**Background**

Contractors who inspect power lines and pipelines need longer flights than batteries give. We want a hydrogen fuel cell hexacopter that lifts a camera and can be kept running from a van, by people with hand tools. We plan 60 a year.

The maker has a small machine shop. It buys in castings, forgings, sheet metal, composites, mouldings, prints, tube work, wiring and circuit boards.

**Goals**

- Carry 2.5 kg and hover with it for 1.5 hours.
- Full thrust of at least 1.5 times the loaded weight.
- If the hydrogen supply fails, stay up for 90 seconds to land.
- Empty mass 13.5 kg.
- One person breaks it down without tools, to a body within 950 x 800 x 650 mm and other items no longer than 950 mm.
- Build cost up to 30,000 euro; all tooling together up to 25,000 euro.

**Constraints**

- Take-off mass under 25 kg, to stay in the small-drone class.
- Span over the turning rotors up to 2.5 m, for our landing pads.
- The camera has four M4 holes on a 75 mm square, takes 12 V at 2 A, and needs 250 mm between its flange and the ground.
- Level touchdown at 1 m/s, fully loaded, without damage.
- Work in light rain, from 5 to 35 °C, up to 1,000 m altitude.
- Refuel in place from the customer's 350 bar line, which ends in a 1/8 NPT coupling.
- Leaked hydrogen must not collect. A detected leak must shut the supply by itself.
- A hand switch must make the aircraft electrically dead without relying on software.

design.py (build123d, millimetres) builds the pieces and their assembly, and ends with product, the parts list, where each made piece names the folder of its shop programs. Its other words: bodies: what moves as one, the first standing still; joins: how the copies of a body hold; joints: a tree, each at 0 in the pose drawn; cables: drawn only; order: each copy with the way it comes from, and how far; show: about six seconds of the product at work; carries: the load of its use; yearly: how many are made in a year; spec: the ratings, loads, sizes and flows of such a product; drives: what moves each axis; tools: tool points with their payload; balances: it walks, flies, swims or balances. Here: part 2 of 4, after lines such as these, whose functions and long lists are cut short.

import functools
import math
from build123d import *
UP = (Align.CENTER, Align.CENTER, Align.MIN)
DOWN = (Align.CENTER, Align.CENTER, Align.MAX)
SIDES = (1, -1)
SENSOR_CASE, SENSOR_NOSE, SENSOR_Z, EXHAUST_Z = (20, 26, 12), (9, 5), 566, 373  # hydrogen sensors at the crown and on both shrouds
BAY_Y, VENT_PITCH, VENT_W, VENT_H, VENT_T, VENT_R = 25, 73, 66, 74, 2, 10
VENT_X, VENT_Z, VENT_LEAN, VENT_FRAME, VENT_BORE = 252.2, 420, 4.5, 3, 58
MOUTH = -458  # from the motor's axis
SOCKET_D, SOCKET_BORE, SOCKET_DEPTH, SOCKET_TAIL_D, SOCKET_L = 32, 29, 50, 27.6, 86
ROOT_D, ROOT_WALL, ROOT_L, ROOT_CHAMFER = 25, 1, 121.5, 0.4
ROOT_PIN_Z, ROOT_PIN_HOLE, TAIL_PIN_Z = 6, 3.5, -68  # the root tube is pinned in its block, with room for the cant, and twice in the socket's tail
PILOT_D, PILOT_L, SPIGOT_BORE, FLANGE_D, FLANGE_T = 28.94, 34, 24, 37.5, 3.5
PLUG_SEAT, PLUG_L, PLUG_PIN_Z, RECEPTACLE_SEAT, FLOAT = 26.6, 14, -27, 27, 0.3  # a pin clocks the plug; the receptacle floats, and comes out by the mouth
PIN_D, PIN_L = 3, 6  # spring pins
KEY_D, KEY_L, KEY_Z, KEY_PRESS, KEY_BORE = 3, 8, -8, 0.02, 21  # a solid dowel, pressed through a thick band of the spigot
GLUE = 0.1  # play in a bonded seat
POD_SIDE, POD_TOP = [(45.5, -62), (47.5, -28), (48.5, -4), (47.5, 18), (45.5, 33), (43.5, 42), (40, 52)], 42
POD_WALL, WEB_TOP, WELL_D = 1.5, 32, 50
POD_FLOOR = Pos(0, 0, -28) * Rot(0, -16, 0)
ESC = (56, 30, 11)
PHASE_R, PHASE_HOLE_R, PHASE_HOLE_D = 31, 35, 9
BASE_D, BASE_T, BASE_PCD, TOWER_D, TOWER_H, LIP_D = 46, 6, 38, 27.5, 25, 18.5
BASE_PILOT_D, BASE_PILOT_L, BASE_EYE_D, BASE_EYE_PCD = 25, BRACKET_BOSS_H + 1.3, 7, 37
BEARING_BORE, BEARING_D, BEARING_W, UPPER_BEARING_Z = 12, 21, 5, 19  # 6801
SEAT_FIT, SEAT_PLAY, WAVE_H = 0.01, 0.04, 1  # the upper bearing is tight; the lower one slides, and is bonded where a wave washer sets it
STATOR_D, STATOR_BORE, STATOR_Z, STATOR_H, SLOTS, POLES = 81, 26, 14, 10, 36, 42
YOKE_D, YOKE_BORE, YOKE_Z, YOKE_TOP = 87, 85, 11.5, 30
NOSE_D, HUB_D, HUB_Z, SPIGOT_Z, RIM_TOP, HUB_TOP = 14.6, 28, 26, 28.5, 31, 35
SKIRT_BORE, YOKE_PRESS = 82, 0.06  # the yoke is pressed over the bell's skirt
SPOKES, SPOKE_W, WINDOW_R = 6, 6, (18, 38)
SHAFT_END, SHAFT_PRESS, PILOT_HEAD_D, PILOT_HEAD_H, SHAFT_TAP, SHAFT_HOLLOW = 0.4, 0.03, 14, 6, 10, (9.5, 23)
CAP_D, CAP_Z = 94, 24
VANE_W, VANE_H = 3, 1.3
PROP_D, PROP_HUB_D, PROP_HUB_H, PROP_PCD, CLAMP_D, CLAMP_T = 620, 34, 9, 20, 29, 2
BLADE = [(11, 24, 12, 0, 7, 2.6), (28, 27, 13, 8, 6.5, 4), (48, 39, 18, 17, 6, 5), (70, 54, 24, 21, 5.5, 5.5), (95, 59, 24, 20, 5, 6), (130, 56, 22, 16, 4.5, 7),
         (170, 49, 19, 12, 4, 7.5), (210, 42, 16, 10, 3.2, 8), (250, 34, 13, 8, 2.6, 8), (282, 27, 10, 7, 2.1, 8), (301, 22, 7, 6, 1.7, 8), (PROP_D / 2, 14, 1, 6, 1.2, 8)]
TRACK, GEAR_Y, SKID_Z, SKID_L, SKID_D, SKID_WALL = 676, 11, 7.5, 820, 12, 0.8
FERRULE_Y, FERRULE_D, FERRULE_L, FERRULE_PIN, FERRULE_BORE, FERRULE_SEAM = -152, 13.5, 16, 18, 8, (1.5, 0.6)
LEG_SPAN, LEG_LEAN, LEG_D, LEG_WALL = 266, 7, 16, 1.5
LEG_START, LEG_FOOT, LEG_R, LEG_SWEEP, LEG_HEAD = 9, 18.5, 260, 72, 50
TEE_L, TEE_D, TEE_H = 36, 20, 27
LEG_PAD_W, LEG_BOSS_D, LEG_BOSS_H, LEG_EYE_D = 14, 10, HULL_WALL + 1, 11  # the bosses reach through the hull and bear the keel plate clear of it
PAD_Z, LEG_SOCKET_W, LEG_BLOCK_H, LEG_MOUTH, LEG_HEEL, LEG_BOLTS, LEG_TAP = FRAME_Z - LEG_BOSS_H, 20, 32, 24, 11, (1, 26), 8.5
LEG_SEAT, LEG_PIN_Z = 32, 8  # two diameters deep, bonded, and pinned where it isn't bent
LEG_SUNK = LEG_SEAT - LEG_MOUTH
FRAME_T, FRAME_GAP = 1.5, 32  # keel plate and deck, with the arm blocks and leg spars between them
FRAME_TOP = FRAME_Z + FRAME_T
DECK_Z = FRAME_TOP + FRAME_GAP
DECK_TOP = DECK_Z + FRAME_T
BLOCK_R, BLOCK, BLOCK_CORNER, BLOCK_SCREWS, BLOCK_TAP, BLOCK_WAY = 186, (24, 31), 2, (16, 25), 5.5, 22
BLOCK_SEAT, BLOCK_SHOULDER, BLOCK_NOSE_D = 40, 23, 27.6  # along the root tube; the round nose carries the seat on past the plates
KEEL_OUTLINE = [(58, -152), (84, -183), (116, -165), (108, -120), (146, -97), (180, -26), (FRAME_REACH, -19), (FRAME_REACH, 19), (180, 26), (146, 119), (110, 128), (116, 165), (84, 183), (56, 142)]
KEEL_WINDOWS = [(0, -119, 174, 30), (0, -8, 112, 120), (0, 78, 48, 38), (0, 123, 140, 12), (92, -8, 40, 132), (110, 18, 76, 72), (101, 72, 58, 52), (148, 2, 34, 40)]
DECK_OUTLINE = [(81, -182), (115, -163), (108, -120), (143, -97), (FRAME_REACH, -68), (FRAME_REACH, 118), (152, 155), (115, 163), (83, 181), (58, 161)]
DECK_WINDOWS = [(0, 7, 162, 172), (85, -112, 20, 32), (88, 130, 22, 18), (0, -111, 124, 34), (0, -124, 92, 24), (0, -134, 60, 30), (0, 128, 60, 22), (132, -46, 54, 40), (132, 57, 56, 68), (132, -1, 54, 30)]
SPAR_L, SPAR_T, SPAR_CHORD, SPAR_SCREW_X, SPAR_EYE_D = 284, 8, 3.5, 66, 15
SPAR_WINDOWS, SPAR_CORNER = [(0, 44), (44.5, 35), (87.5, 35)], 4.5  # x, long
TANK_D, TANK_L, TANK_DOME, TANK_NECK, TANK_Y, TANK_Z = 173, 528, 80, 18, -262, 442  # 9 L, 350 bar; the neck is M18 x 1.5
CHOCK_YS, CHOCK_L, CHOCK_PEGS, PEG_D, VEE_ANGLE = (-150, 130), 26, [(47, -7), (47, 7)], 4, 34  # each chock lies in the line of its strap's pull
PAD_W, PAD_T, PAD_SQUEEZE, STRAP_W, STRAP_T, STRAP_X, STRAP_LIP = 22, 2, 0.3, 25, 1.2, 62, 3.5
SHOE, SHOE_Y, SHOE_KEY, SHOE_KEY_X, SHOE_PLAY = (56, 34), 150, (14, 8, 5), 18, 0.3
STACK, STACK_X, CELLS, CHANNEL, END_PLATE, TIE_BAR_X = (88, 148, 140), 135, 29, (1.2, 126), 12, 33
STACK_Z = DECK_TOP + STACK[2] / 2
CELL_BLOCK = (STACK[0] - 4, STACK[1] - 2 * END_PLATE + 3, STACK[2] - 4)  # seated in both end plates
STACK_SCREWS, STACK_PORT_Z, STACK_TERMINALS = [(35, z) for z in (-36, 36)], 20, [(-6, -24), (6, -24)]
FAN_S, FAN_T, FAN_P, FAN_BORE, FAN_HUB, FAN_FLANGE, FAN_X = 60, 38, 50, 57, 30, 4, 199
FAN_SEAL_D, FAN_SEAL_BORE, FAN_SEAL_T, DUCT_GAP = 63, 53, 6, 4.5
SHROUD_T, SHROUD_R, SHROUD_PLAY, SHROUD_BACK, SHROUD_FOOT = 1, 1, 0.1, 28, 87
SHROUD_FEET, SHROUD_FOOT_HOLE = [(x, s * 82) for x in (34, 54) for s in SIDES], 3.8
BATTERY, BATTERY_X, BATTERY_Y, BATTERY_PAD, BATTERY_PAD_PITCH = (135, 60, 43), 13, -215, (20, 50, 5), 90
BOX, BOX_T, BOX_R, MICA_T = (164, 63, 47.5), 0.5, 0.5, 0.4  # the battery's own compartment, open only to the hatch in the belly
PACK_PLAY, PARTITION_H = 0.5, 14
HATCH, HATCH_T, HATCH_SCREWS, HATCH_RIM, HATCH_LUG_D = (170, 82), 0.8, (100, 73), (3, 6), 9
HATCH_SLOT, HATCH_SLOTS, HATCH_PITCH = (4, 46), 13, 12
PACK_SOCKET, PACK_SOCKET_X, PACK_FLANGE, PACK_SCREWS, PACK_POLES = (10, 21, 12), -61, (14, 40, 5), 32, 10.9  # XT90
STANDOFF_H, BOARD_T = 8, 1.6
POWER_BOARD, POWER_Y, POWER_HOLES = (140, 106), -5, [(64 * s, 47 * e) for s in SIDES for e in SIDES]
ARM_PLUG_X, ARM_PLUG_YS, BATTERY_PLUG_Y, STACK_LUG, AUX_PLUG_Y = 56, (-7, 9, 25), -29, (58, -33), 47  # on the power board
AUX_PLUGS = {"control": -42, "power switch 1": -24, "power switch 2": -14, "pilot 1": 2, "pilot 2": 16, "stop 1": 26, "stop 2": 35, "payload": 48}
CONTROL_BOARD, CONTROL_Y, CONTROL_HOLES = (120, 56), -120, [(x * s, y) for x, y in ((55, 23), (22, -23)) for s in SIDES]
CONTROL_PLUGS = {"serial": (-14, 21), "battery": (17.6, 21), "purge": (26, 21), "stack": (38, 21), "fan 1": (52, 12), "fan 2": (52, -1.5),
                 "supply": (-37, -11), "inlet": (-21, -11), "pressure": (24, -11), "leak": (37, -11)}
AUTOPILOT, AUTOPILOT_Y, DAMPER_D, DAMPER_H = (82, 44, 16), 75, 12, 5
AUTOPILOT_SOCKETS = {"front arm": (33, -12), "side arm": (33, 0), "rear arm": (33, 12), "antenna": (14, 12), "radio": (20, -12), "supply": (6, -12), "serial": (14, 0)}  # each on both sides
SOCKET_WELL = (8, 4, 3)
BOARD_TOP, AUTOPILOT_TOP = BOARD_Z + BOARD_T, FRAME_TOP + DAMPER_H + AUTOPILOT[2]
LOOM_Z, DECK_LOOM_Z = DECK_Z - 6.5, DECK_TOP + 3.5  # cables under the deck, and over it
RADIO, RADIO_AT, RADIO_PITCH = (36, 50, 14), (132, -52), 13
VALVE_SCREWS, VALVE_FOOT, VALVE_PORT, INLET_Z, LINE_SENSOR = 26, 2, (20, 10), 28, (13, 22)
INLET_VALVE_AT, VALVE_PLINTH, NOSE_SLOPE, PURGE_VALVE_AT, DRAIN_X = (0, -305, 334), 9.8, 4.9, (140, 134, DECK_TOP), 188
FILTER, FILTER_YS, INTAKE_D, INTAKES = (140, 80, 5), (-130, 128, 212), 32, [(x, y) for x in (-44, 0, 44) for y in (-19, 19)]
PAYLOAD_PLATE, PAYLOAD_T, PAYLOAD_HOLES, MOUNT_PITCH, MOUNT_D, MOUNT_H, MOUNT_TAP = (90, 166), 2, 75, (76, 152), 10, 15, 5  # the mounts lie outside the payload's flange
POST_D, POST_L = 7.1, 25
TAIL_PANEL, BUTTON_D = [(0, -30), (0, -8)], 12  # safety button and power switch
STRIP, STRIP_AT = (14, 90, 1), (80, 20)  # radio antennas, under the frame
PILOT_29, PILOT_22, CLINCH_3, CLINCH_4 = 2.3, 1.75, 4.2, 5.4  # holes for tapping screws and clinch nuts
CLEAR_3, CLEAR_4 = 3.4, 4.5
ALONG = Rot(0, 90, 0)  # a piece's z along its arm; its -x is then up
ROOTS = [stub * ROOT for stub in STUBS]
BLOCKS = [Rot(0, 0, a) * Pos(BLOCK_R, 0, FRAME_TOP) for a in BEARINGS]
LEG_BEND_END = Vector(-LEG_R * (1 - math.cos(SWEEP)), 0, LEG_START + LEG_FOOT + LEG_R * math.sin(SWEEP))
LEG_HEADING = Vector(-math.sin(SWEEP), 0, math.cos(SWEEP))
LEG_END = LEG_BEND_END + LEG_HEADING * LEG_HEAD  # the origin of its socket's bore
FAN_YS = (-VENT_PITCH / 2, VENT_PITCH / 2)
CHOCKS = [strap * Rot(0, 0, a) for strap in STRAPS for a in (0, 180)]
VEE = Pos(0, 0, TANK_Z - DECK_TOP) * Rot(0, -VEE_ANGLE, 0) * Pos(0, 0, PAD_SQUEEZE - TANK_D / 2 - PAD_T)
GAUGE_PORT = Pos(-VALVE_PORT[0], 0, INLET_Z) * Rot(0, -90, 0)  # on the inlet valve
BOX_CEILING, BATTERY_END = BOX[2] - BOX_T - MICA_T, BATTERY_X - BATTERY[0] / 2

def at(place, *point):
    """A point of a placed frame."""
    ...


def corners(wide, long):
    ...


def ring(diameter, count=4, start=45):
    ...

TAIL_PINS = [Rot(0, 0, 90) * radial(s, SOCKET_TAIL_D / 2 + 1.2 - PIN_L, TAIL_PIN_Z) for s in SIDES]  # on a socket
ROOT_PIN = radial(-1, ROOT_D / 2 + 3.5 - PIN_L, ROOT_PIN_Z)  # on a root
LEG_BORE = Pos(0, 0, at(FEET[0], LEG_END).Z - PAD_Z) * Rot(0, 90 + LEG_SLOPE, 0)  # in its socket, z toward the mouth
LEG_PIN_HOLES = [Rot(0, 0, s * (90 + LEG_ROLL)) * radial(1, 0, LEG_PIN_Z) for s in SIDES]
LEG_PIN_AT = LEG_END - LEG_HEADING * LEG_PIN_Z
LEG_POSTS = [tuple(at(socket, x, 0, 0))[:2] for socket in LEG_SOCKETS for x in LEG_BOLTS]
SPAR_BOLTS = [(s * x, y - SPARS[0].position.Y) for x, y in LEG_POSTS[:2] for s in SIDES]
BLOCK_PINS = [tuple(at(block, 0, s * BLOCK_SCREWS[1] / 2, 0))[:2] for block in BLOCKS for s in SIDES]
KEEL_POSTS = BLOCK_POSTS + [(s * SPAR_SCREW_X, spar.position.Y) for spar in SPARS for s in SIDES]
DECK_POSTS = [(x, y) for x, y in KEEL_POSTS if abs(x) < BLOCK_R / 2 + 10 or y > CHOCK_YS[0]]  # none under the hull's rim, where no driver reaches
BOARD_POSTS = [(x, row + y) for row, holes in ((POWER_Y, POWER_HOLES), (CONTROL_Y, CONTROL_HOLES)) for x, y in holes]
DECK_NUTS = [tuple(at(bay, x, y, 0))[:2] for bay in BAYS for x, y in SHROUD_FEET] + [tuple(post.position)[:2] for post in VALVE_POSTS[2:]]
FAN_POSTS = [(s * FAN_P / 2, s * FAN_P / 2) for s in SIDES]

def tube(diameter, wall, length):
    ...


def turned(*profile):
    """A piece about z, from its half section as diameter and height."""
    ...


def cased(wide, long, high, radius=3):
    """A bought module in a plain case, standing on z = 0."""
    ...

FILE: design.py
# ================================================================ motor and propeller
BASE_OUTSIDE = [(STATOR_BORE - 1, TOWER_H), (STATOR_BORE - GLUE / 2, TOWER_H - 0.5), (STATOR_BORE - GLUE / 2, STATOR_Z), (TOWER_D, STATOR_Z), (TOWER_D, BASE_T), (BASE_D, BASE_T)]
BASE_RIM = [(BASE_PILOT_D - 0.9, -BASE_PILOT_L), (BASE_PILOT_D - 0.06, 0.4 - BASE_PILOT_L), (BASE_PILOT_D - 0.06, 0), (BASE_D - 1, 0), (BASE_D, 0.5), (BASE_D, BASE_T)]
BASE_INSIDE = [(BEARING_D + 0.8, -BASE_PILOT_L), (BEARING_D + SEAT_PLAY, 0.4 - BASE_PILOT_L), (BEARING_D + SEAT_PLAY, UPPER_BEARING_Z - 0.5), (BEARING_D - SEAT_FIT, UPPER_BEARING_Z),
               (BEARING_D - SEAT_FIT, UPPER_BEARING_Z + BEARING_W), (LIP_D, UPPER_BEARING_Z + BEARING_W), (LIP_D, TOWER_H)]
BASE_EYES = [*ring(BASE_EYE_PCD, 4, 15), *ring(BASE_EYE_PCD, 4, 75)]


def make_motor_base():
    with BuildPart() as base:
        add(turned(*BASE_OUTSIDE, *BASE_RIM[-2::-1], *BASE_INSIDE))
        with Locations(*ring(BASE_PCD)):
            Cylinder(2, BASE_T, align=UP, mode=Mode.SUBTRACT)
        with Locations(*BASE_EYES):
            Cylinder(BASE_EYE_D / 2, BASE_T, align=UP, mode=Mode.SUBTRACT)
    return base.part


SPACER_D, SPACER_L = BEARING_D - 0.1, UPPER_BEARING_Z - BEARING_W
OUTER_SPACER_L = SPACER_L - WAVE_H


def make_bearing_spacer():
    return tube(SPACER_D, (SPACER_D - LIP_D) / 2, OUTER_SPACER_L)


def make_shaft_spacer():
    """The shaft screw clamps through it, and not through the balls."""
    return tube(NOSE_D, (NOSE_D - BEARING_BORE - GLUE) / 2, SPACER_L)


def make_stator_core():
    with BuildPart() as core:
        with BuildSketch():
            Circle(30)
            Circle(27, mode=Mode.SUBTRACT)
            Circle(STATOR_BORE / 2 + 2.5)
            with PolarLocations(21, 6):
                Rectangle(14, 4)
            with PolarLocations(34.5, SLOTS):
                Rectangle(10, 2.4)
            with PolarLocations(STATOR_D / 2 - 0.7, SLOTS):
                Rectangle(1.2, 5.4)
            Circle(STATOR_BORE / 2, mode=Mode.SUBTRACT)
        extrude(amount=STATOR_H)
    return core.part


def make_stator_winding():
    with BuildPart() as winding:
        with Locations((0, 0, STATOR_H / 2)), PolarLocations(34.6, SLOTS):
            Box(8.4, 4.8, STATOR_H + 5)
            Box(8.4, 2.4, STATOR_H, mode=Mode.SUBTRACT)
        with Locations((0, 0, -3)):  # the links from coil to coil
            add(tube(2 * PHASE_R + 3, 3, 1.5))
    return winding.part


def make_magnet_ring():
    with BuildPart() as rotor:
        with Locations((0, 0, YOKE_Z)):
            add(tube(YOKE_D, (YOKE_D - YOKE_BORE) / 2, YOKE_TOP - YOKE_Z))
        with Locations((0, 0, STATOR_Z + STATOR_H / 2)), PolarLocations(STATOR_D / 2 + 1.3, POLES):
            Box(1.8, 5, STATOR_H + 2)
    return rotor.part


BELL_UNDER = [(NOSE_D, UPPER_BEARING_Z + BEARING_W), (NOSE_D, HUB_Z), (YOKE_BORE - 0.6, HUB_Z), (YOKE_BORE + YOKE_PRESS, HUB_Z + 0.5), (YOKE_BORE + YOKE_PRESS, YOKE_TOP), (YOKE_D, YOKE_TOP), (YOKE_D, RIM_TOP)]
BELL_OVER = [(HUB_D - 1, HUB_TOP), (HUB_D, HUB_TOP - 0.5), (HUB_D, RIM_TOP), (YOKE_D, RIM_TOP)]


def bell_windows():
    with BuildSketch() as windows:
        Circle(WINDOW_R[1])
        Circle(WINDOW_R[0], mode=Mode.SUBTRACT)
        with PolarLocations(WINDOW_R[1] / 2 + 2, SPOKES):
            Rectangle(WINDOW_R[1], SPOKE_W, mode=Mode.SUBTRACT)
        fillet(windows.vertices(), 3.5)
    return windows.sketch


def make_bell():
    with BuildPart() as bell:
        add(turned((BEARING_BORE, BELL_UNDER[0][1]), *BELL_UNDER, *BELL_OVER[-2::-1], (BEARING_BORE, HUB_TOP)))
        with BuildSketch(Plane.XY.offset(HUB_Z)):
            Circle(SKIRT_BORE / 2)
            Circle(HUB_D / 2, mode=Mode.SUBTRACT)
        extrude(amount=SPIGOT_Z - HUB_Z, mode=Mode.SUBTRACT)
        extrude(bell_windows(), HUB_TOP, dir=(0, 0, 1), mode=Mode.SUBTRACT)
        with Locations(*ring(PROP_PCD)):
            Cylinder(1.5, HUB_TOP, align=UP, mode=Mode.SUBTRACT)
    return bell.part


SHAFT_TOP = HUB_TOP + PILOT_HEAD_H
SHAFT_SHANK = [(BEARING_BORE - 1, SHAFT_END), (BEARING_BORE, SHAFT_END + 1), (BEARING_BORE, HUB_Z - 1), (BEARING_BORE + SHAFT_PRESS, HUB_Z), (BEARING_BORE + SHAFT_PRESS, HUB_TOP), (PILOT_HEAD_D, HUB_TOP)]
SHAFT_HEAD = [(PILOT_HEAD_D - 1, SHAFT_TOP), (PILOT_HEAD_D, SHAFT_TOP - 0.5), (PILOT_HEAD_D, HUB_TOP)]


def make_motor_shaft():
    (bore, deep), tapped, drilled = SHAFT_HOLLOW, SHAFT_END + SHAFT_TAP + 1, SHAFT_END + SHAFT_TAP + 4
    return turned(*SHAFT_SHANK, *SHAFT_HEAD[-2::-1], (bore, SHAFT_TOP), (bore, SHAFT_TOP - deep), (0, SHAFT_TOP - deep - 1.7),
                  (0, drilled + 0.8), (4.2, drilled), (4.2, tapped), (5, tapped), (5, SHAFT_END))


def make_rain_cap():
    """It stands on vanes over the bell's spokes; they fling air out under its skirt, and so draw it through the windings."""
    r, hub, roof = CAP_D / 2, HUB_D / 2 + GLUE, RIM_TOP + VANE_H
    with BuildPart() as cap:
        with BuildSketch(Plane.XZ):
            with BuildLine():
                crown = Spline((hub, HUB_TOP - 0.6), (30, HUB_TOP - 0.7), (r - 8, HUB_TOP - 0.9), (r - 3.4, roof + 1.3), (r - 0.6, RIM_TOP), (r, CAP_Z + 3), (r - 0.5, CAP_Z))
                Polyline(crown @ 1, (r - 1.7, CAP_Z), (r - 1.6, RIM_TOP - 0.7), (r - 3.4, roof), (WINDOW_R[0], roof), (WINDOW_R[0], RIM_TOP), (hub, RIM_TOP), crown @ 0)
            make_face()
        revolve(axis=Axis.Z)
        with Locations((0, 0, RIM_TOP)), PolarLocations(WINDOW_R[0] - 1, SPOKES):
            Box(YOKE_D / 2 - WINDOW_R[0], VANE_W, VANE_H, align=(Align.MIN, Align.CENTER, Align.MIN))
    return cap.part


def aerofoil(r, chord, ahead, pitch, thick, height):
    """One section of a blade along x that moves toward +y."""
    plane = Plane((r, 0, height), (0, 1, 0), (1, 0, 0)).rotated((pitch, 0, 0))
    shape = [(1, 0.05), (0.7, 0.5), (0.35, 0.78), (0.1, 0.55), (0, 0.1), (0.1, -0.2), (0.35, -0.22), (0.7, -0.12), (1, -0.05)]
    points = [plane.from_local_coords((ahead - u * chord, v * thick)) for u, v in shape]
    return Wire([Edge.make_spline(points, parameters=list(range(len(points)))), Edge.make_line(points[-1], points[0])])


@functools.cache
def make_propeller_ccw():
    blade = Solid.make_loft([aerofoil(*row) for row in BLADE])
    with BuildPart() as propeller:
        Cylinder(PROP_HUB_D / 2, PROP_HUB_H, align=UP, rotation=(0, 0, 90))
        with PolarLocations(0, 2):
            add(blade)
        Cylinder(PILOT_HEAD_D / 2 + 0.05, PROP_HUB_H, align=UP, mode=Mode.SUBTRACT)
        with Locations(*ring(PROP_PCD)):
            Cylinder(1.6, PROP_HUB_H, align=UP, mode=Mode.SUBTRACT)
    return propeller.part


def make_propeller_cw():
    return mirror(make_propeller_ccw(), Plane.XZ)


def make_clamp_plate():
    with BuildPart() as plate:
        with BuildSketch():
            Circle(CLAMP_D / 2)
            with Locations(*ring(PROP_PCD), (0, 0)):
                Circle(CLEAR_3 / 2, mode=Mode.SUBTRACT)
        extrude(amount=CLAMP_T)
    return plate.part


# ================================================================ landing gear
def make_leg():
    with BuildPart() as leg:
        with BuildLine() as path:
            foot = Line((0, 0, LEG_START), (0, 0, LEG_START + LEG_FOOT))
            TangentArc(foot @ 1, LEG_BEND_END, tangent=(0, 0, 1))
            Line(LEG_BEND_END, LEG_END + LEG_HEADING * LEG_SUNK)
        with BuildSketch(Plane.XY.offset(LEG_START)):
            Circle(LEG_D / 2)
            Circle(LEG_D / 2 - LEG_WALL, mode=Mode.SUBTRACT)
        sweep(path=path.line)
        with Locations(LEG_PIN_AT):
            Cylinder(PIN_D / 2, 2 * LEG_D, rotation=(90, 0, 0), mode=Mode.SUBTRACT)
    return leg.part


LEG_PAD = LEG_BORE.inverse()  # the face that is bolted to the hull, seen from the bore


def leg_socket_outline():
    with BuildSketch() as outline:
        Circle(LEG_SOCKET_W / 2)
        Rectangle(LEG_BLOCK_H, LEG_PAD_W, align=(Align.MAX, Align.CENTER))
        fillet(outline.vertices().filter_by(lambda corner: -LEG_SOCKET_W / 2 < corner.X < 0), 9)
    return outline.sketch


LEG_EYE = LEG_PAD * Pos(sum(LEG_BOLTS) / 2, 0, -8) * Rot(90, 0, 0)


def make_leg_socket():
    """It has a pin hole for either lean of the leg."""
    with BuildPart() as socket:
        extrude(Pos(0, 0, -LEG_HEEL) * leg_socket_outline(), LEG_HEEL + LEG_MOUTH)
        split(bisect_by=Plane(LEG_PAD), keep=Keep.BOTTOM)
        with Locations((0, 0, LEG_MOUTH)):
            Cylinder((LEG_D + GLUE) / 2, LEG_SEAT, align=DOWN, mode=Mode.SUBTRACT)
        with Locations(*LEG_PIN_HOLES):
            Cylinder(PIN_D / 2, LEG_SOCKET_W, align=UP, mode=Mode.SUBTRACT)
        with Locations(*[LEG_PAD * Pos(x, 0, LEG_BOSS_H) for x in LEG_BOLTS]):
            Cylinder(LEG_BOSS_D / 2, LEG_BOSS_H, align=DOWN)
            Cylinder(2, LEG_BOSS_H + LEG_TAP, align=DOWN, mode=Mode.SUBTRACT)
            Cylinder(1.65, LEG_BOSS_H + LEG_TAP + 2, align=DOWN, mode=Mode.SUBTRACT)
        with Locations(LEG_EYE):
            Cylinder(LEG_EYE_D / 2, LEG_SOCKET_W, mode=Mode.SUBTRACT)
    return socket.part


def make_tee():
    """Its leg socket is along z, and the skid passes at the leg's lean."""
    skid = Rot(-LEG_LEAN, 0, 0) * Plane.XZ.location
    with BuildPart() as tee:
        with BuildSketch(Plane(skid)):
            Circle(SKID_Z)
        extrude(amount=TEE_L / 2, both=True)
        for z, across, along in ((0, SKID_Z - 0.5, TEE_L / 2 - 3), (LEG_START, TEE_D / 2, TEE_D / 2 + 2), (TEE_H, TEE_D / 2 - 0.3, TEE_D / 2)):
            with BuildSketch(Plane.XY.offset(z).rotated((0, 0, 90))):
                Ellipse(along, across)
        loft()
        with Locations((0, 0, LEG_START)):
            Cylinder(LEG_D / 2 + GLUE, TEE_H, align=UP, mode=Mode.SUBTRACT)
        with BuildSketch(Plane(skid)):
            Circle(SKID_D / 2 + GLUE)
        extrude(amount=TEE_L, both=True, mode=Mode.SUBTRACT)
    return tee.part


SKID_TAIL_L = GEAR_Y + SKID_L / 2 - FERRULE_Y - FERRULE_L / 2
SKID_NOSE_L = SKID_L - SKID_TAIL_L - FERRULE_L
SKID_PIN_D = SKID_D - 2 * SKID_WALL - GLUE
FERRULE_END = [(SKID_PIN_D - 1, FERRULE_L / 2 + FERRULE_PIN), (SKID_PIN_D, FERRULE_L / 2 + FERRULE_PIN - 0.5), (SKID_PIN_D, FERRULE_L / 2), (FERRULE_D - 0.6, FERRULE_L / 2), (FERRULE_D, FERRULE_L / 2 - 0.3)]


def make_skid():
    return tube(SKID_D, SKID_WALL, SKID_TAIL_L)


def make_skid_nose():
    return tube(SKID_D, SKID_WALL, SKID_NOSE_L)


def make_ferrule():
    wide, deep = FERRULE_SEAM  # parts the band into two rings
    half = [(FERRULE_BORE, FERRULE_END[0][1]), *FERRULE_END, (FERRULE_D, wide / 2), (FERRULE_D - 2 * deep, wide / 2)]
    return turned(*half, *[(d, -z) for d, z in half[::-1]])


def make_skid_plug():
    return turned((0, 2.5), (SKID_D - 3, 2.5), (SKID_D, 1), (SKID_D, 0), (SKID_PIN_D, 0), (SKID_PIN_D, -9), (SKID_PIN_D - 1, -10), (0, -10))


# ================================================================ frame and fuel system
def frame_plate(half, windows, holes, slots=()):
    with BuildPart() as plate:
        with BuildSketch() as outline:
            Polygon(*half, *[(-x, y) for x, y in half[::-1]], align=None)
            fillet(outline.vertices(), 6)
            for x, y, wide, long in (*windows, *slots):
                with Locations(*{(x, y), (-x, y)}):
                    RectangleRounded(wide, long, min(6, wide / 4, long / 4), mode=Mode.SUBTRACT)
            for places, d in ((LEG_POSTS, CLEAR_4), *holes):
                with Locations(*places):
                    Circle(d / 2, mode=Mode.SUBTRACT)
        extrude(amount=FRAME_T)
    return plate.part


def make_keel_plate():
    return frame_plate(KEEL_OUTLINE, KEEL_WINDOWS, [(KEEL_POSTS, CLEAR_3), (BLOCK_PINS, PIN_D), (BOARD_POSTS, CLINCH_3), (corners(*MOUNT_PITCH), POST_D)])


def make_deck():
    """The power board and the autopilot are reached through its middle window, and the control board's sockets through the front one."""
    pegs = [tuple(at(chock, x, y, 0))[:2] for chock in CHOCKS for x, y in CHOCK_PEGS]
    slots = [*[(STRAP_X, y, 2 * STRAP_LIP + GLUE, CHOCK_L + 4) for y in CHOCK_YS], (SHOE_KEY_X, SHOE_Y, SHOE_KEY[0] + 2 * SHOE_PLAY, SHOE_KEY[1] + 2 * SHOE_PLAY)]
    return frame_plate(DECK_OUTLINE, DECK_WINDOWS, [(DECK_POSTS, CLEAR_3), (DECK_NUTS, CLINCH_3), (pegs, PEG_D)], slots)


BLOCK_BORE = BLOCKS[0].inverse() * ROOTS[0]


def block_outline():
    """Seen from above, before the nose is cut."""
    with BuildSketch() as outline:
        with Locations((-BLOCK[0] / 2, 0)):
            RectangleRounded(BLOCK_SEAT + 5, BLOCK[1], BLOCK_CORNER, align=(Align.MIN, Align.CENTER))
    return outline.sketch


def make_arm_block():
    with BuildPart() as block:
        extrude(block_outline(), FRAME_GAP)
        split(bisect_by=Plane(BLOCK_BORE).offset(BLOCK_SHOULDER), keep=Keep.BOTTOM)
        with Locations(BLOCK_BORE * Pos(0, 0, BLOCK_SHOULDER)):
            Cylinder(BLOCK_NOSE_D / 2, BLOCK_SEAT - BLOCK_SHOULDER, align=UP)
        with Locations(BLOCK_BORE):
            Cylinder((ROOT_D + GLUE) / 2, ROOT_L, align=UP, mode=Mode.SUBTRACT)
            Cylinder(BLOCK_WAY / 2, ROOT_L, mode=Mode.SUBTRACT)
        with Locations(BLOCK_BORE * ROOT_PIN):
            Cylinder(PIN_D / 2, 2 * PIN_L, align=UP, mode=Mode.SUBTRACT)
        with GridLocations(0, BLOCK_SCREWS[1], 1, 2):
            Cylinder(PIN_D / 2, PIN_L - FRAME_T + 0.5, align=UP, mode=Mode.SUBTRACT)
        with Locations(Pos(0, 0, FRAME_GAP), Rot(180, 0, 0)), Locations(*corners(*BLOCK_SCREWS)):
            Cylinder(1.5, BLOCK_TAP, align=DOWN, mode=Mode.SUBTRACT)
            Cylinder(1.25, BLOCK_TAP + 2, align=DOWN, mode=Mode.SUBTRACT)
    return block.part


def make_root_tube():
    with BuildPart() as root:
        add(tube(ROOT_D, ROOT_WALL, ROOT_L))
        chamfer(root.edges().filter_by(GeomType.CIRCLE).group_by(SortBy.RADIUS)[-1], ROOT_CHAMFER)
        with Locations(ROOT_PIN):
            Cylinder(ROOT_PIN_HOLE / 2, PIN_L, align=UP, mode=Mode.SUBTRACT)
        with Locations(*[Pos(0, 0, ROOT_L + SOCKET_DEPTH) * pin for pin in TAIL_PINS]):
            Cylinder(PIN_D / 2, PIN_L, align=UP, mode=Mode.SUBTRACT)
    return root.part


def spar_windows():
    """Seen from the side, about the middle of the spar."""
    with BuildSketch() as windows:
        for x, long in SPAR_WINDOWS:
            with Locations(*{(x, 0), (-x, 0)}):
                RectangleRounded(long, FRAME_GAP - 2 * SPAR_CHORD, SPAR_CORNER)
    return windows.sketch


SPAR_EYE_X = (SPAR_BOLTS[0][0] + SPAR_BOLTS[2][0]) / 2


def make_leg_spar():
    """Carries one leg's moment across to the other, past the thin plates."""
    side = Plane.XZ.shift_origin((0, 0, FRAME_GAP / 2))
    with BuildPart() as spar:
        Box(SPAR_L, SPAR_T, FRAME_GAP, align=UP)
        extrude(side * spar_windows(), SPAR_T, both=True, mode=Mode.SUBTRACT)
        with Locations(side), GridLocations(2 * SPAR_EYE_X, 0, 2, 1):
            Cylinder(SPAR_EYE_D / 2, SPAR_T, mode=Mode.SUBTRACT)
        with Locations(*SPAR_BOLTS):
            Cylinder(CLEAR_4 / 2, FRAME_GAP, align=UP, mode=Mode.SUBTRACT)
        with Locations(Pos(0, 0, FRAME_GAP), Rot(180, 0, 0)), GridLocations(2 * SPAR_SCREW_X, 0, 2, 1):
            Cylinder(1.5, BLOCK_TAP, align=DOWN, mode=Mode.SUBTRACT)
            Cylinder(1.25, BLOCK_TAP + 2, align=DOWN, mode=Mode.SUBTRACT)
    return spar.part


def make_chock():
    """Its round lip reaches through the deck's slot, and keeps the strap off the metal's edge."""
    low, high = (at(VEE, s * (PAD_W / 2 + 1), 0, 0) for s in (-1, 1))
    with BuildPart() as chock:
        with BuildSketch(Plane.XZ) as side:
            Polygon((low.X, 0), (STRAP_X - STRAP_LIP, 0), (STRAP_X - STRAP_LIP, -STRAP_LIP), (STRAP_X, -STRAP_LIP), (STRAP_X, 2), (high.X, high.Z), (low.X, low.Z), align=None)
            fillet(side.vertices().group_by(Axis.Y)[0], STRAP_LIP / 2 - 0.1)
            Polygon((low.X + 3, 3), (STRAP_X - 3.5, 3), (high.X - 3, high.Z - 5.5), (low.X + 3, low.Z - 1.5), align=None, mode=Mode.SUBTRACT)
        extrude(amount=CHOCK_L / 2, both=True)
        with Locations(*CHOCK_PEGS):
            Cylinder(PEG_D / 2 - GLUE, FRAME_T - 0.2, align=DOWN)
    return chock.part


def make_cylinder_shoe():
    """Bonded under the barrel. Its two keys drop into the deck, hold the cylinder lengthwise, and set the regulator's knob upward."""
    wide, long, deep = SHOE_KEY
    with BuildPart() as shoe:
        with Locations((0, 0, SHOE_PLAY)):
            Box(*SHOE, 8, align=UP)
        with BuildSketch(Plane.XY.offset(SHOE_PLAY)):
            with GridLocations(2 * SHOE_KEY_X, 0, 2, 1):
                RectangleRounded(wide, long, 3.5)
        extrude(amount=-deep)
        chamfer(shoe.faces().group_by(Axis.Z)[0].edges(), 2)
        with Locations((0, 0, TANK_Z - DECK_TOP)):
            Cylinder(TANK_D / 2 + GLUE, TANK_L, rotation=(90, 0, 0), mode=Mode.SUBTRACT)
    return shoe.part


BOX_LAP = BOX_R + BOX_T + 0.5  # each wall ends so far short of a corner


def pack_socket_holes():
    with BuildSketch() as holes:
        with Locations((PACK_SOCKET_X, 0)):
            RectangleRounded(PACK_SOCKET[0] + 0.6, PACK_SOCKET[1] + 0.6, 1)
            with GridLocations(0, PACK_SCREWS, 1, 2):
                Circle(CLEAR_3 / 2)
    return holes.sketch


def make_battery_box():
    """A roof with four walls, between the battery and everything that holds hydrogen."""
    wide, long, high = BOX
    x, y, roof = (wide - BOX_T) / 2, (long - BOX_T) / 2, high - BOX_T / 2
    sides, ends = (bent_strip(plane, (-half, 0), (-half, roof), (half, roof), (half, 0), thick=BOX_T, radius=BOX_R) for plane, half in ((Plane.YZ, y), (Plane.XZ, x)))
    with BuildPart() as box:
        extrude(sides, wide / 2 - BOX_LAP, both=True)
        extrude(ends, long / 2 - BOX_LAP, both=True)
        extrude(pack_socket_holes(), high, mode=Mode.SUBTRACT)
    return box.part


def make_fire_barrier():
    """Lines the box's roof and walls, and shuts its corners. Its partition keeps the pack off the socket."""
    wide, long = (size - 2 * BOX_T - GLUE for size in BOX[:2])
    with BuildPart() as liner:
        Box(wide, long, BOX[2] - BOX_T, align=UP)
        chamfer(liner.faces().sort_by(Axis.Z)[-1].edges(), 0.3)
        Box(wide - 2 * MICA_T, long - 2 * MICA_T, BOX_CEILING, align=UP, mode=Mode.SUBTRACT)
        with Locations((BATTERY_END - PACK_PLAY, 0, BOX_CEILING)):
            Box(MICA_T, long, PARTITION_H, align=(Align.MAX, Align.CENTER, Align.MAX))
        extrude(pack_socket_holes(), BOX[2], mode=Mode.SUBTRACT)
    return liner.part


def make_battery_socket():
    """Its flange lies on the box's roof, and its mouth faces the hatch."""
    with BuildPart() as socket:
        add(cased(*PACK_FLANGE))
        with BuildSketch():
            RectangleRounded(*PACK_SOCKET[:2], 1.5)
        extrude(amount=-PACK_SOCKET[2])
        with GridLocations(0, PACK_SCREWS, 1, 2):
            Cylinder(1.5, PACK_FLANGE[2], align=UP, mode=Mode.SUBTRACT)
    return socket.part

def make_battery_pad():
    with BuildPart() as pad:
        with BuildSketch():
            RectangleRounded(*BATTERY_PAD[:2], 3)
        extrude(amount=BATTERY_PAD[2])
    return pad.part


def make_hatch_frame():
    """Bonded on the belly's floor, round the box. Its lugs take the hatch's inserts."""
    wall, high = HATCH_RIM
    wide, long = (size + 2 * GLUE for size in BOX[:2])
    with BuildPart() as frame:
        with BuildSketch():
            RectangleRounded(wide + 2 * wall, long + 2 * wall, wall)
            with Locations(*corners(*HATCH_SCREWS)):
                Circle(HATCH_LUG_D / 2)
                Circle(2, mode=Mode.SUBTRACT)
            Rectangle(wide, long, mode=Mode.SUBTRACT)
        extrude(amount=high)
    return frame.part


def make_hatch():
    """Its two pads press the battery against the roof. Its slots cool the pack, and let a failing one blow out downward."""
    with BuildPart() as hatch:
        with BuildSketch():
            RectangleRounded(*HATCH, 6)
            with GridLocations(HATCH_PITCH, 0, HATCH_SLOTS, 1):
                SlotOverall(HATCH_SLOT[1], HATCH_SLOT[0], rotation=90, mode=Mode.SUBTRACT)
            with Locations(*corners(*HATCH_SCREWS)):
                Circle(CLEAR_3 / 2, mode=Mode.SUBTRACT)
        extrude(amount=HATCH_T)
    return hatch.part


def make_valve_plinth():
    with BuildPart() as plinth:
        with BuildSketch():
            RectangleRounded(22, VALVE_SCREWS + 10, 4)
            with GridLocations(0, VALVE_SCREWS, 1, 2):
                Circle(PILOT_29 / 2, mode=Mode.SUBTRACT)
        extrude(amount=-2 * VALVE_PLINTH)
        split(bisect_by=Plane(Pos(0, 0, -VALVE_PLINTH) * Rot(-NOSE_SLOPE, 0, 0)))
    return plinth.part


def make_chock_pad():
    with BuildPart() as pad:
        with BuildSketch():
            RectangleRounded(PAD_W, CHOCK_L - 2, 3)
        extrude(amount=PAD_T)
    return pad.part


def make_tank_strap():
    centre, corner = Vector(0, TANK_Z - DECK_TOP), Vector(STRAP_X + 0.1, -STRAP_LIP)
    reach = corner - centre
    angle = math.atan2(reach.Y, reach.X) + math.acos(TANK_D / 2 / reach.length)
    x, z = TANK_D / 2 * math.cos(angle), centre.Y + TANK_D / 2 * math.sin(angle)
    with BuildPart() as strap:
        with BuildSketch(Plane.XZ):
            with BuildLine():
                ThreePointArc((x, z), (0, centre.Y + TANK_D / 2), (-x, z))
                Polyline((-x, z), (-corner.X, corner.Y), corner, (x, z))
            inside = make_face()
            offset(amount=STRAP_T)
            add(inside, mode=Mode.SUBTRACT)
        extrude(amount=STRAP_W / 2, both=True)
    return strap.part


def make_cylinder():
    with BuildPart() as cylinder:
        for wall, mode in ((0, Mode.ADD), (4.5, Mode.SUBTRACT)):
            with BuildSketch(Plane.XZ):
                with Locations((0, TANK_NECK + TANK_DOME), (0, TANK_L - TANK_DOME)):
                    Ellipse(TANK_D / 2 - wall, TANK_DOME - wall)
                with Locations((0, (TANK_L + TANK_NECK) / 2)):
                    Rectangle(TANK_D - 2 * wall, TANK_L - TANK_NECK - 2 * TANK_DOME)
                split(bisect_by=Plane.YZ)
            revolve(axis=Axis.Z, mode=mode)
        Cylinder(16, TANK_NECK + 4, align=UP)
        Cylinder(9, 2 * TANK_NECK, align=UP, mode=Mode.SUBTRACT)
    return cylinder.part


def regulator_port(z, lean=0):
    """On the regulator's axis, with z outward; it leans so far from upright toward +x. The cylinder's +y is down."""
    return Pos(0, 0, z) * Rot(0, 0, lean) * Rot(90, 0, 0)


COUPLING_Z, COUPLING_REACH = -30, 32
FILL_PORT, HAND_VALVE, GAUGE = (regulator_port(z) for z in (-10, -54, -79))
OUTLET, RELIEF, TRANSDUCER = (regulator_port(COUPLING_Z, lean) for lean in (45, -45, 180))


def make_regulator():
    """107 long. Its 1/8 NPT fill port, its knob, its outlet, and the one port of its thermal relief and burst disc all stand above the hull's lip."""
    with BuildPart() as regulator:
        add(turned((0, 16), (18, 16), (18, 0), (34, 0), (34, -42), (28, -44), (28, -66), (10, -66), (10, -79), (0, -79)))
        with Locations(FILL_PORT):
            Cylinder(6, 38, align=UP)
        with Locations(HAND_VALVE):
            add(turned((0, 0), (10, 0), (10, 26), (26, 26), (26, 39), (22, 41), (0, 41)))
        with Locations(GAUGE):
            add(turned((0, -7), (14, -7), (14, 6), (24, 6), (24, 13), (0, 13)))
        with Locations(OUTLET, RELIEF, TRANSDUCER), Locations((0, 0, COUPLING_REACH)):
            Cylinder(6, COUPLING_REACH - 12, align=DOWN)
        with Locations((0, 0, COUPLING_Z - 3)):
            Cylinder(2.5, 2 * COUPLING_REACH, align=UP, mode=Mode.SUBTRACT)
        with Locations(OUTLET):
            Cylinder(2, COUPLING_REACH, align=UP, mode=Mode.SUBTRACT)
        with Locations(RELIEF * Pos(0, 0, COUPLING_REACH)):
            Cylinder(2, 8, align=DOWN, mode=Mode.SUBTRACT)
    return regulator.part


def valve(ports):
    """A direct-acting solenoid valve, shut at rest, with push-in ports at those bearings."""
    reach, height = VALVE_PORT
    with BuildPart() as unit:
        with BuildSketch():
            SlotCenterToCenter(VALVE_SCREWS, 8, rotation=90)
            with GridLocations(0, VALVE_SCREWS, 1, 2):
                Circle(1.6, mode=Mode.SUBTRACT)
        extrude(amount=VALVE_FOOT)
        Box(22, 18, 18, align=UP)
        Cylinder(8.5, 42, align=UP)
        for bearing, z in ports:
            with Locations(Pos(0, 0, z) * Rot(0, 0, bearing) * ALONG):
                Cylinder(5, reach, align=UP)
                Cylinder(2, reach, align=UP, mode=Mode.SUBTRACT)
    return unit.part


def make_inlet_valve():
    with BuildPart() as unit:
        add(valve([(0, VALVE_PORT[1]), (180, VALVE_PORT[1]), (0, INLET_Z)]))
        with Locations(GAUGE_PORT):
            Cylinder(5, VALVE_PORT[0] - 5, align=DOWN)
            Cylinder(2.5, 7, align=DOWN, mode=Mode.SUBTRACT)
    return unit.part


def make_line_sensor():
    d, long = LINE_SENSOR
    return turned((0, -4), (5, -4), (5, 0), (d, 0), (d, long - 1), (d - 2, long), (0, long))


def make_purge_valve():
    return valve([(0, VALVE_PORT[1]), (180, VALVE_PORT[1])])


def make_stack_cells():
    """Open-cathode cells, with two air channels through each along x."""
    deep, long, high = CELL_BLOCK
    with BuildPart() as cells:
        Box(deep, long, high)
        with BuildSketch(Plane.YZ):
            with GridLocations((STACK[1] - 2 * END_PLATE) / (2 * CELLS), 0, 2 * CELLS, 1):
                Rectangle(*CHANNEL)
        extrude(amount=deep, both=True, mode=Mode.SUBTRACT)
    return cells.part


def make_stack_frame():
    """Two ribbed end plates and their tie bars, which also shut the air's way over and under the cells, with gas ports and power terminals."""
    deep, long, high = STACK
    with BuildPart() as frame:
        with GridLocations(0, long - END_PLATE, 1, 2):
            Box(deep, END_PLATE, high)
        Box(*CELL_BLOCK, mode=Mode.SUBTRACT)
        with BuildSketch(*[Plane.XZ.offset(s * long / 2) for s in SIDES]):
            with Locations(*[(0, z) for z in (-50, -2, 46)]):
                RectangleRounded(54, 26, 2)
        extrude(amount=5, both=True, mode=Mode.SUBTRACT)
        with Locations(*[(x, 0, s * (high / 2 - 1)) for x in (-TIE_BAR_X, 0, TIE_BAR_X) for s in SIDES]):
            Box(8, long - 2 * END_PLATE, 2)
        with Locations((0, 0, STACK_PORT_Z)), GridLocations(0, long + 10, 1, 2):
            Cylinder(5.5, 10, rotation=(90, 0, 0))
            Cylinder(2, 10, rotation=(90, 0, 0), mode=Mode.SUBTRACT)
        with Locations(*[(x, -long / 2 - 3, z) for x, z in STACK_TERMINALS]):
            Cylinder(4, 6, rotation=(90, 0, 0))
        with Locations(*[(s * x, e * (long / 2 - 4.5), z) for x, z in STACK_SCREWS for s in SIDES for e in SIDES]):
            Cylinder(2, 9, rotation=(90, 0, 0), mode=Mode.SUBTRACT)
    return frame.part


SHROUD_FRONT, SHROUD_SIDE, SHROUD_TOP, SHROUD_BEND = FAN_X - STACK_X, STACK[1] / 2 + SHROUD_PLAY + SHROUD_T, STACK[2] / 2 + SHROUD_PLAY + SHROUD_T, SHROUD_R + SHROUD_T
SHROUD_LOW, SHROUD_HIGH, SHROUD_LID = SHROUD_BEND - STACK[2] / 2, SHROUD_TOP - SHROUD_BEND - 1, SHROUD_SIDE - SHROUD_BEND - 1
SHROUD_HOLES = [(y + dy, VENT_Z - STACK_Z - dz, d) for y in FAN_YS for dz, dy, d in ((0, 0, FAN_BORE), *[(*post, CLINCH_4) for post in FAN_POSTS])]
SHROUD_HOLES += [(0, EXHAUST_Z - STACK_Z, SENSOR_NOSE[0] + 0.5)]
SHROUD_SKIRT = SHROUD_PLAY - STACK[2] / 2


def bent_strip(plane, *middle, thick=SHROUD_T, radius=SHROUD_R):
    """The section of a bent sheet, from its middle line."""
    with BuildSketch(plane) as strip:
        with BuildLine():
            FilletPolyline(*middle, radius=radius + thick / 2)
        trace(line_width=thick)
    return strip.sketch


def make_shroud():
    """The stack's bracket and the plenum behind its fans, about the middle of the stack. Its corners are taped shut."""
    front, side, top, sole = SHROUD_FRONT - SHROUD_T / 2, SHROUD_SIDE - SHROUD_T / 2, SHROUD_TOP - SHROUD_T / 2, (SHROUD_T - STACK[2]) / 2
    walls = bent_strip(Plane.XY.offset(SHROUD_LOW), (SHROUD_BACK, -side), (front, -side), (front, side), (SHROUD_BACK, side))
    lid = bent_strip(Plane.XZ, (front, 0), (front, top), (TIE_BAR_X, top))
    feet = [bent_strip(Plane.YZ.offset(SHROUD_BACK), (s * side, 0), (s * side, sole), (s * SHROUD_FOOT, sole)) for s in SIDES]
    with BuildPart() as shroud:
        extrude(walls, SHROUD_HIGH - SHROUD_LOW, dir=(0, 0, 1))
        extrude(lid, SHROUD_LID, both=True)
        with Locations((front, 0, SHROUD_SKIRT)):  # down to the deck
            Box(SHROUD_T, 2 * SHROUD_LID, SHROUD_BEND, align=UP)
        for foot in feet:
            extrude(foot, SHROUD_FRONT - 2 * SHROUD_BEND - SHROUD_BACK, dir=(1, 0, 0))
        for y, z, d in SHROUD_HOLES:
            with Locations(Pos(front, y, z) * ALONG):
                Cylinder(d / 2, 2 * SHROUD_T, mode=Mode.SUBTRACT)
        with Locations(*[(x, 0, z) for x, z in STACK_SCREWS]):
            Cylinder(CLEAR_4 / 2, 2 * SHROUD_FOOT, rotation=(90, 0, 0), mode=Mode.SUBTRACT)
        with Locations(*[(x, y, sole) for x, y in SHROUD_FEET]):
            Cylinder(SHROUD_FOOT_HOLE / 2, 2 * SHROUD_T, mode=Mode.SUBTRACT)
    return shroud.part


def make_fan_frame():
    """Air enters at z = 0 and leaves past the struts."""
    with BuildPart() as frame:
        with BuildSketch(Plane.XY, Plane.XY.offset(FAN_T - FAN_FLANGE)):
            RectangleRounded(FAN_S, FAN_S, 4)
        extrude(amount=FAN_FLANGE)
        with Locations(*corners(FAN_P, FAN_P)):
            Cylinder(4.2, FAN_T, align=UP)
            Cylinder(2.15, FAN_T, align=UP, mode=Mode.SUBTRACT)
        Cylinder(FAN_S / 2 - 0.2, FAN_T, align=UP)
        Cylinder(FAN_BORE / 2, FAN_T, align=UP, mode=Mode.SUBTRACT)
        with Locations((0, 0, FAN_T)):
            Cylinder(FAN_HUB / 2, 10, align=DOWN)
            Cylinder(4, FAN_T - 8, align=DOWN)
            with PolarLocations(21.5, 3):
                Box(15, 3, 4, align=DOWN)
    return frame.part


def make_fan_seal():
    return tube(FAN_SEAL_D, (FAN_SEAL_D - FAN_SEAL_BORE) / 2, FAN_SEAL_T)


def make_fan_rotor():
    with BuildPart() as rotor:
        with Locations((0, 0, 1)):
            Cylinder(FAN_HUB / 2, FAN_T - 11.1, align=UP)
        with Locations((0, 0, 7.9)):
            Cylinder(4.05, FAN_T, align=UP, mode=Mode.SUBTRACT)
        with Locations((0, 0, 14)), PolarLocations(19.5, 5):
            Box(14, 1.2, 26, rotation=(42, 0, 0))
    return rotor.part


# ================================================================ boards and payload plate
def board(size, holes):
    with BuildPart() as pcb:
        with BuildSketch():
            RectangleRounded(*size, 3)
            with Locations(*holes):
                Circle(1.6, mode=Mode.SUBTRACT)
        extrude(amount=BOARD_T)
    return pcb.part


def make_power_board():
    return board(POWER_BOARD, POWER_HOLES)


def make_control_board():
    return board(CONTROL_BOARD, CONTROL_HOLES)


def make_filter():
    with BuildPart() as pad:
        with BuildSketch():
            RectangleRounded(*FILTER[:2], 6)
        extrude(amount=FILTER[2])
    return pad.part


def make_autopilot():
    with BuildPart() as autopilot:
        add(cased(*AUTOPILOT, 6))
        with Locations(*[(s * x, y, AUTOPILOT[2]) for x, y in AUTOPILOT_SOCKETS.values() for s in SIDES]):
            Box(*SOCKET_WELL, align=DOWN, mode=Mode.SUBTRACT)
    return autopilot.part


def make_radio():
    """Its sockets face the middle of the frame."""
    with BuildPart() as radio:
        add(cased(*RADIO))
        with Locations((-RADIO[0] / 2, 0, RADIO[2] / 2)), GridLocations(0, RADIO_PITCH, 1, 3):
            Box(2 * SOCKET_WELL[2], *SOCKET_WELL[:2], mode=Mode.SUBTRACT)
    return radio.part


def make_payload_plate():
    wide, long = PAYLOAD_PLATE
    with BuildPart() as plate:
        with BuildSketch() as outline:
            Rectangle(wide, long)
            with GridLocations(0, long, 1, 2):
                Rectangle(2 * MOUNT_PITCH[0] - wide, long - wide, mode=Mode.SUBTRACT)
            fillet(outline.vertices(), 6)
            Circle(30, mode=Mode.SUBTRACT)
            with Locations(*corners(*MOUNT_PITCH), *corners(PAYLOAD_HOLES, PAYLOAD_HOLES)):
                Circle(CLEAR_4 / 2, mode=Mode.SUBTRACT)
        extrude(amount=PAYLOAD_T)
    return plate.part


# ================================================================ standard parts
def screw(d, length, head_d, head_h, domed=False):
    """Origin under the head, shank toward -z."""
    crown = [(head_d, 0.2 * head_h), (0.8 * head_d, 0.65 * head_h), (0.5 * head_d, head_h)] if domed else [(head_d, 0.9 * head_h), (0.9 * head_d, head_h)]
    with BuildPart() as piece:
        add(turned((0, -length), (0.77 * d, -length), (d, 0.12 * d - length), (d, 0), (head_d, 0), *crown, (0, head_h)))
        with BuildSketch(Plane.XY.offset(head_h)):
            RegularPolygon(d * (0.3 if domed else 0.4), 6, major_radius=False)
        extrude(amount=-0.55 * head_h, mode=Mode.SUBTRACT)
    return piece.part


def cap_screw(d, length):
    return screw(d, length, {3: 5.5, 4: 7}[d], d)


def button_screw(d, length):
    return screw(d, length, 1.9 * d, 0.55 * d, domed=True)


def tapping_screw(d, length):
    return turned((0, -length), (0.2 * d, -length), (d, 0.8 * d - length), (d, 0), (1.9 * d, 0), (1.9 * d, 0.48 * d), (1.25 * d, 0.83 * d), (0.6 * d, 0.83 * d), (0, 0.3 * d))


def clinch_nut(d, shank, across, high):
    return turned((d, -0.9), (shank, -0.9), (shank, 0), (across, 0), (across, high), (d, high))


def rivet(grip):
    """A blind rivet as set."""
    return turned((0, 0.4), (2, 0.4), (2, 1.3), (4, 1.1), (6.3, 0.45), (6.3, 0), (3, 0), (3, -grip), (3.9, -grip), (4.3, -grip - 1.2), (3.2, -grip - 3), (0, -grip - 4))


def o_ring(bore, cord):
    with BuildPart() as seal:
        Torus((bore + cord) / 2, cord / 2)
    return seal.part


def make_spring_pin():
    with BuildPart() as pin:
        add(turned((1.8, 0), (PIN_D - 0.6, 0), (PIN_D, 0.5), (PIN_D, PIN_L - 0.5), (PIN_D - 0.6, PIN_L), (1.8, PIN_L)))
        Box(PIN_D, 0.3, PIN_L, align=(Align.MIN, Align.CENTER, Align.MIN), mode=Mode.SUBTRACT)
    return pin.part


def make_dowel():
    return turned((0, 0), (KEY_D - 0.6, 0), (KEY_D, 0.3), (KEY_D, KEY_L - 0.3), (KEY_D - 0.6, KEY_L), (0, KEY_L))


def make_rubber_mount():
    return turned((0, MOUNT_TAP), (4, MOUNT_TAP), (4, 0), (MOUNT_D, 0), (MOUNT_D, MOUNT_H), (4, MOUNT_H), (4, MOUNT_H + 9.5), (3, MOUNT_H + 10), (0, MOUNT_H + 10))


def make_button():
    return turned((0, -23), (6, -23), (6, -18), (10, -18), (10, -12), (BUTTON_D, -12), (BUTTON_D, 0), (14, 0), (14, 0.7), (12.4, 1.5), (9, 1.5), (8.5, 1.8), (0, 1.8))


def make_panel_socket():
    return turned((0, -16), (9, -16), (9, -10), (BUTTON_D, -10), (BUTTON_D, 0), (16, 0), (16, 3), (14, 3), (14, 11), (11, 11), (11, 4), (0, 4))


def make_relief_outlet():
    return turned((4, -18), (8, -18), (8, -10), (BUTTON_D, -10), (BUTTON_D, 0), (16, 0), (16, 3), (10, 3), (10, 7), (4, 7))


def make_radio_antenna():
    with BuildPart() as strip:
        Box(*STRIP, align=UP)
    return strip.part


def make_panel_nut():
    with BuildPart() as nut:
        with BuildSketch():
            RegularPolygon(7, 6, major_radius=False)
            Circle(BUTTON_D / 2, mode=Mode.SUBTRACT)
        extrude(amount=-3)
    return nut.part


# ================================================================ cables and hoses
LEAST_BEND, HOSE_BEND = 3, 5  # radii in diameters: of any cable, and of the regulator's two hoses
SLACK_Z, SLACK_XS, SLACK_YS = DECK_TOP + STACK[2] + 1, (104, 121, 138, 155), (-40, 90)  # the spare length of the crown sensor's lead, folded on the right stack


def lead(d, finish, *route, place=Location(), bend=None):
    """A cable along straight runs. Each corner is rounded to the given bend, or else to four diameters where there is room, and never under the least."""
    points = [at(place, Vector(p)) for p in route]
    runs = [b - a for a, b in zip(points, points[1:])]
    through = [(points[0], runs[0])]
    for corner, before, after in zip(points[1:], runs, runs[1:]):
        reach = d * math.tan(math.radians(before.get_angle(after)) / 2)
        back = bend * reach if bend else max(LEAST_BEND * reach, min(4 * reach, 0.49 * before.length, 0.49 * after.length))
        arc = [(corner - before.normalized() * back, before), (corner + after.normalized() * back, after)]
        through += arc if back > 1 else [(corner, before.normalized() + after.normalized())]
    through.append((points[-1], runs[-1]))
    return {"d": d, "finish": finish, "through": [["airframe", [round(v, 2) for v in p], [round(v, 3) for v in heading.normalized()]] for p, heading in through]}


def pair(d, apart, *route, place=Location(), twisted=False):
    """Red and black, side by side. Twisted, they change sides along the first run."""
    stations = [(Vector(p), Vector(apart)) for p in route]
    if twisted:
        (start, aside), (end, _) = stations[:2]
        stations[:1] = [(start, -aside), ((start + end) / 2, Vector(0, 0, d))]
    return [lead(d, colour, *[p + aside * s for p, aside in stations], place=place) for s, colour in zip(SIDES, ("red rubber", "black rubber"))]


def handed(side, *route):
    return [(side * x, y, z) for x, y, z in route]


def arm_cables(arm, anticlockwise):
    """Plus has the same contact in all six connectors, so an anticlockwise arm's pair has half a twist on each side of its connector."""
    plug, top = MOUTH - PILOT_L + PLUG_L, ESC[2]
    supply = [(plug, 0, 0), (-200, 0, 0), at(POD_FLOOR, 4, 0, top + 17), at(POD_FLOOR, 4, 0, top)]
    signal = [(plug, 0, 6), (-200, 0, 6), at(POD_FLOOR, 12, 0, top + 21), at(POD_FLOOR, 12, 0, top)]
    phases = [lead(2.4, "blue rubber", at(POD_FLOOR, 22, y, top), at(POD_FLOOR, 22, y, top + 10), (PHASE_HOLE_R, y, 14), (PHASE_HOLE_R, y, POD_TOP - 4), (PHASE_R + 1.5, y, WEB_TOP + STATOR_Z - 2), place=arm)
              for y in (-2.5, 0, 2.5)]
    return [*pair(3, (0, -4, 0), *supply, place=arm, twisted=anticlockwise), lead(2, "white plastic", *signal, place=arm), *phases]


def to_control(plug, z=LOOM_Z):
    """The end of a cable, from that height down into a socket of the control board."""
    x, y = CONTROL_PLUGS[plug]
    return [(x, CONTROL_Y + y, z), (x, CONTROL_Y + y, BOARD_TOP)]


def to_power(plug, z=LOOM_Z):
    return [(AUX_PLUGS[plug], POWER_Y + AUX_PLUG_Y, height) for height in (z, BOARD_TOP)]


def to_autopilot(socket, side=1):
    x, y = AUTOPILOT_SOCKETS[socket]
    return [(side * x, AUTOPILOT_Y + y, height) for height in (DECK_Z - 1, AUTOPILOT_TOP - SOCKET_WELL[2])]


def from_radio(socket):
    x, y = RADIO_AT
    return [(x - RADIO[0] / 2 + dx, y + socket * RADIO_PITCH, FRAME_TOP + RADIO[2] / 2) for dx in (SOCKET_WELL[2], -12)]


STACK_FACE = BAY_Y - STACK[1] / 2


def from_terminal(k, out):
    """Off the right stack's inner or outer terminal."""
    x, z = STACK_TERMINALS[k]
    return [(STACK_X + x, STACK_FACE - 6, STACK_Z + z), (STACK_X + x, STACK_FACE - out, STACK_Z + z), (96, STACK_FACE - out, STACK_Z + z - 16)]
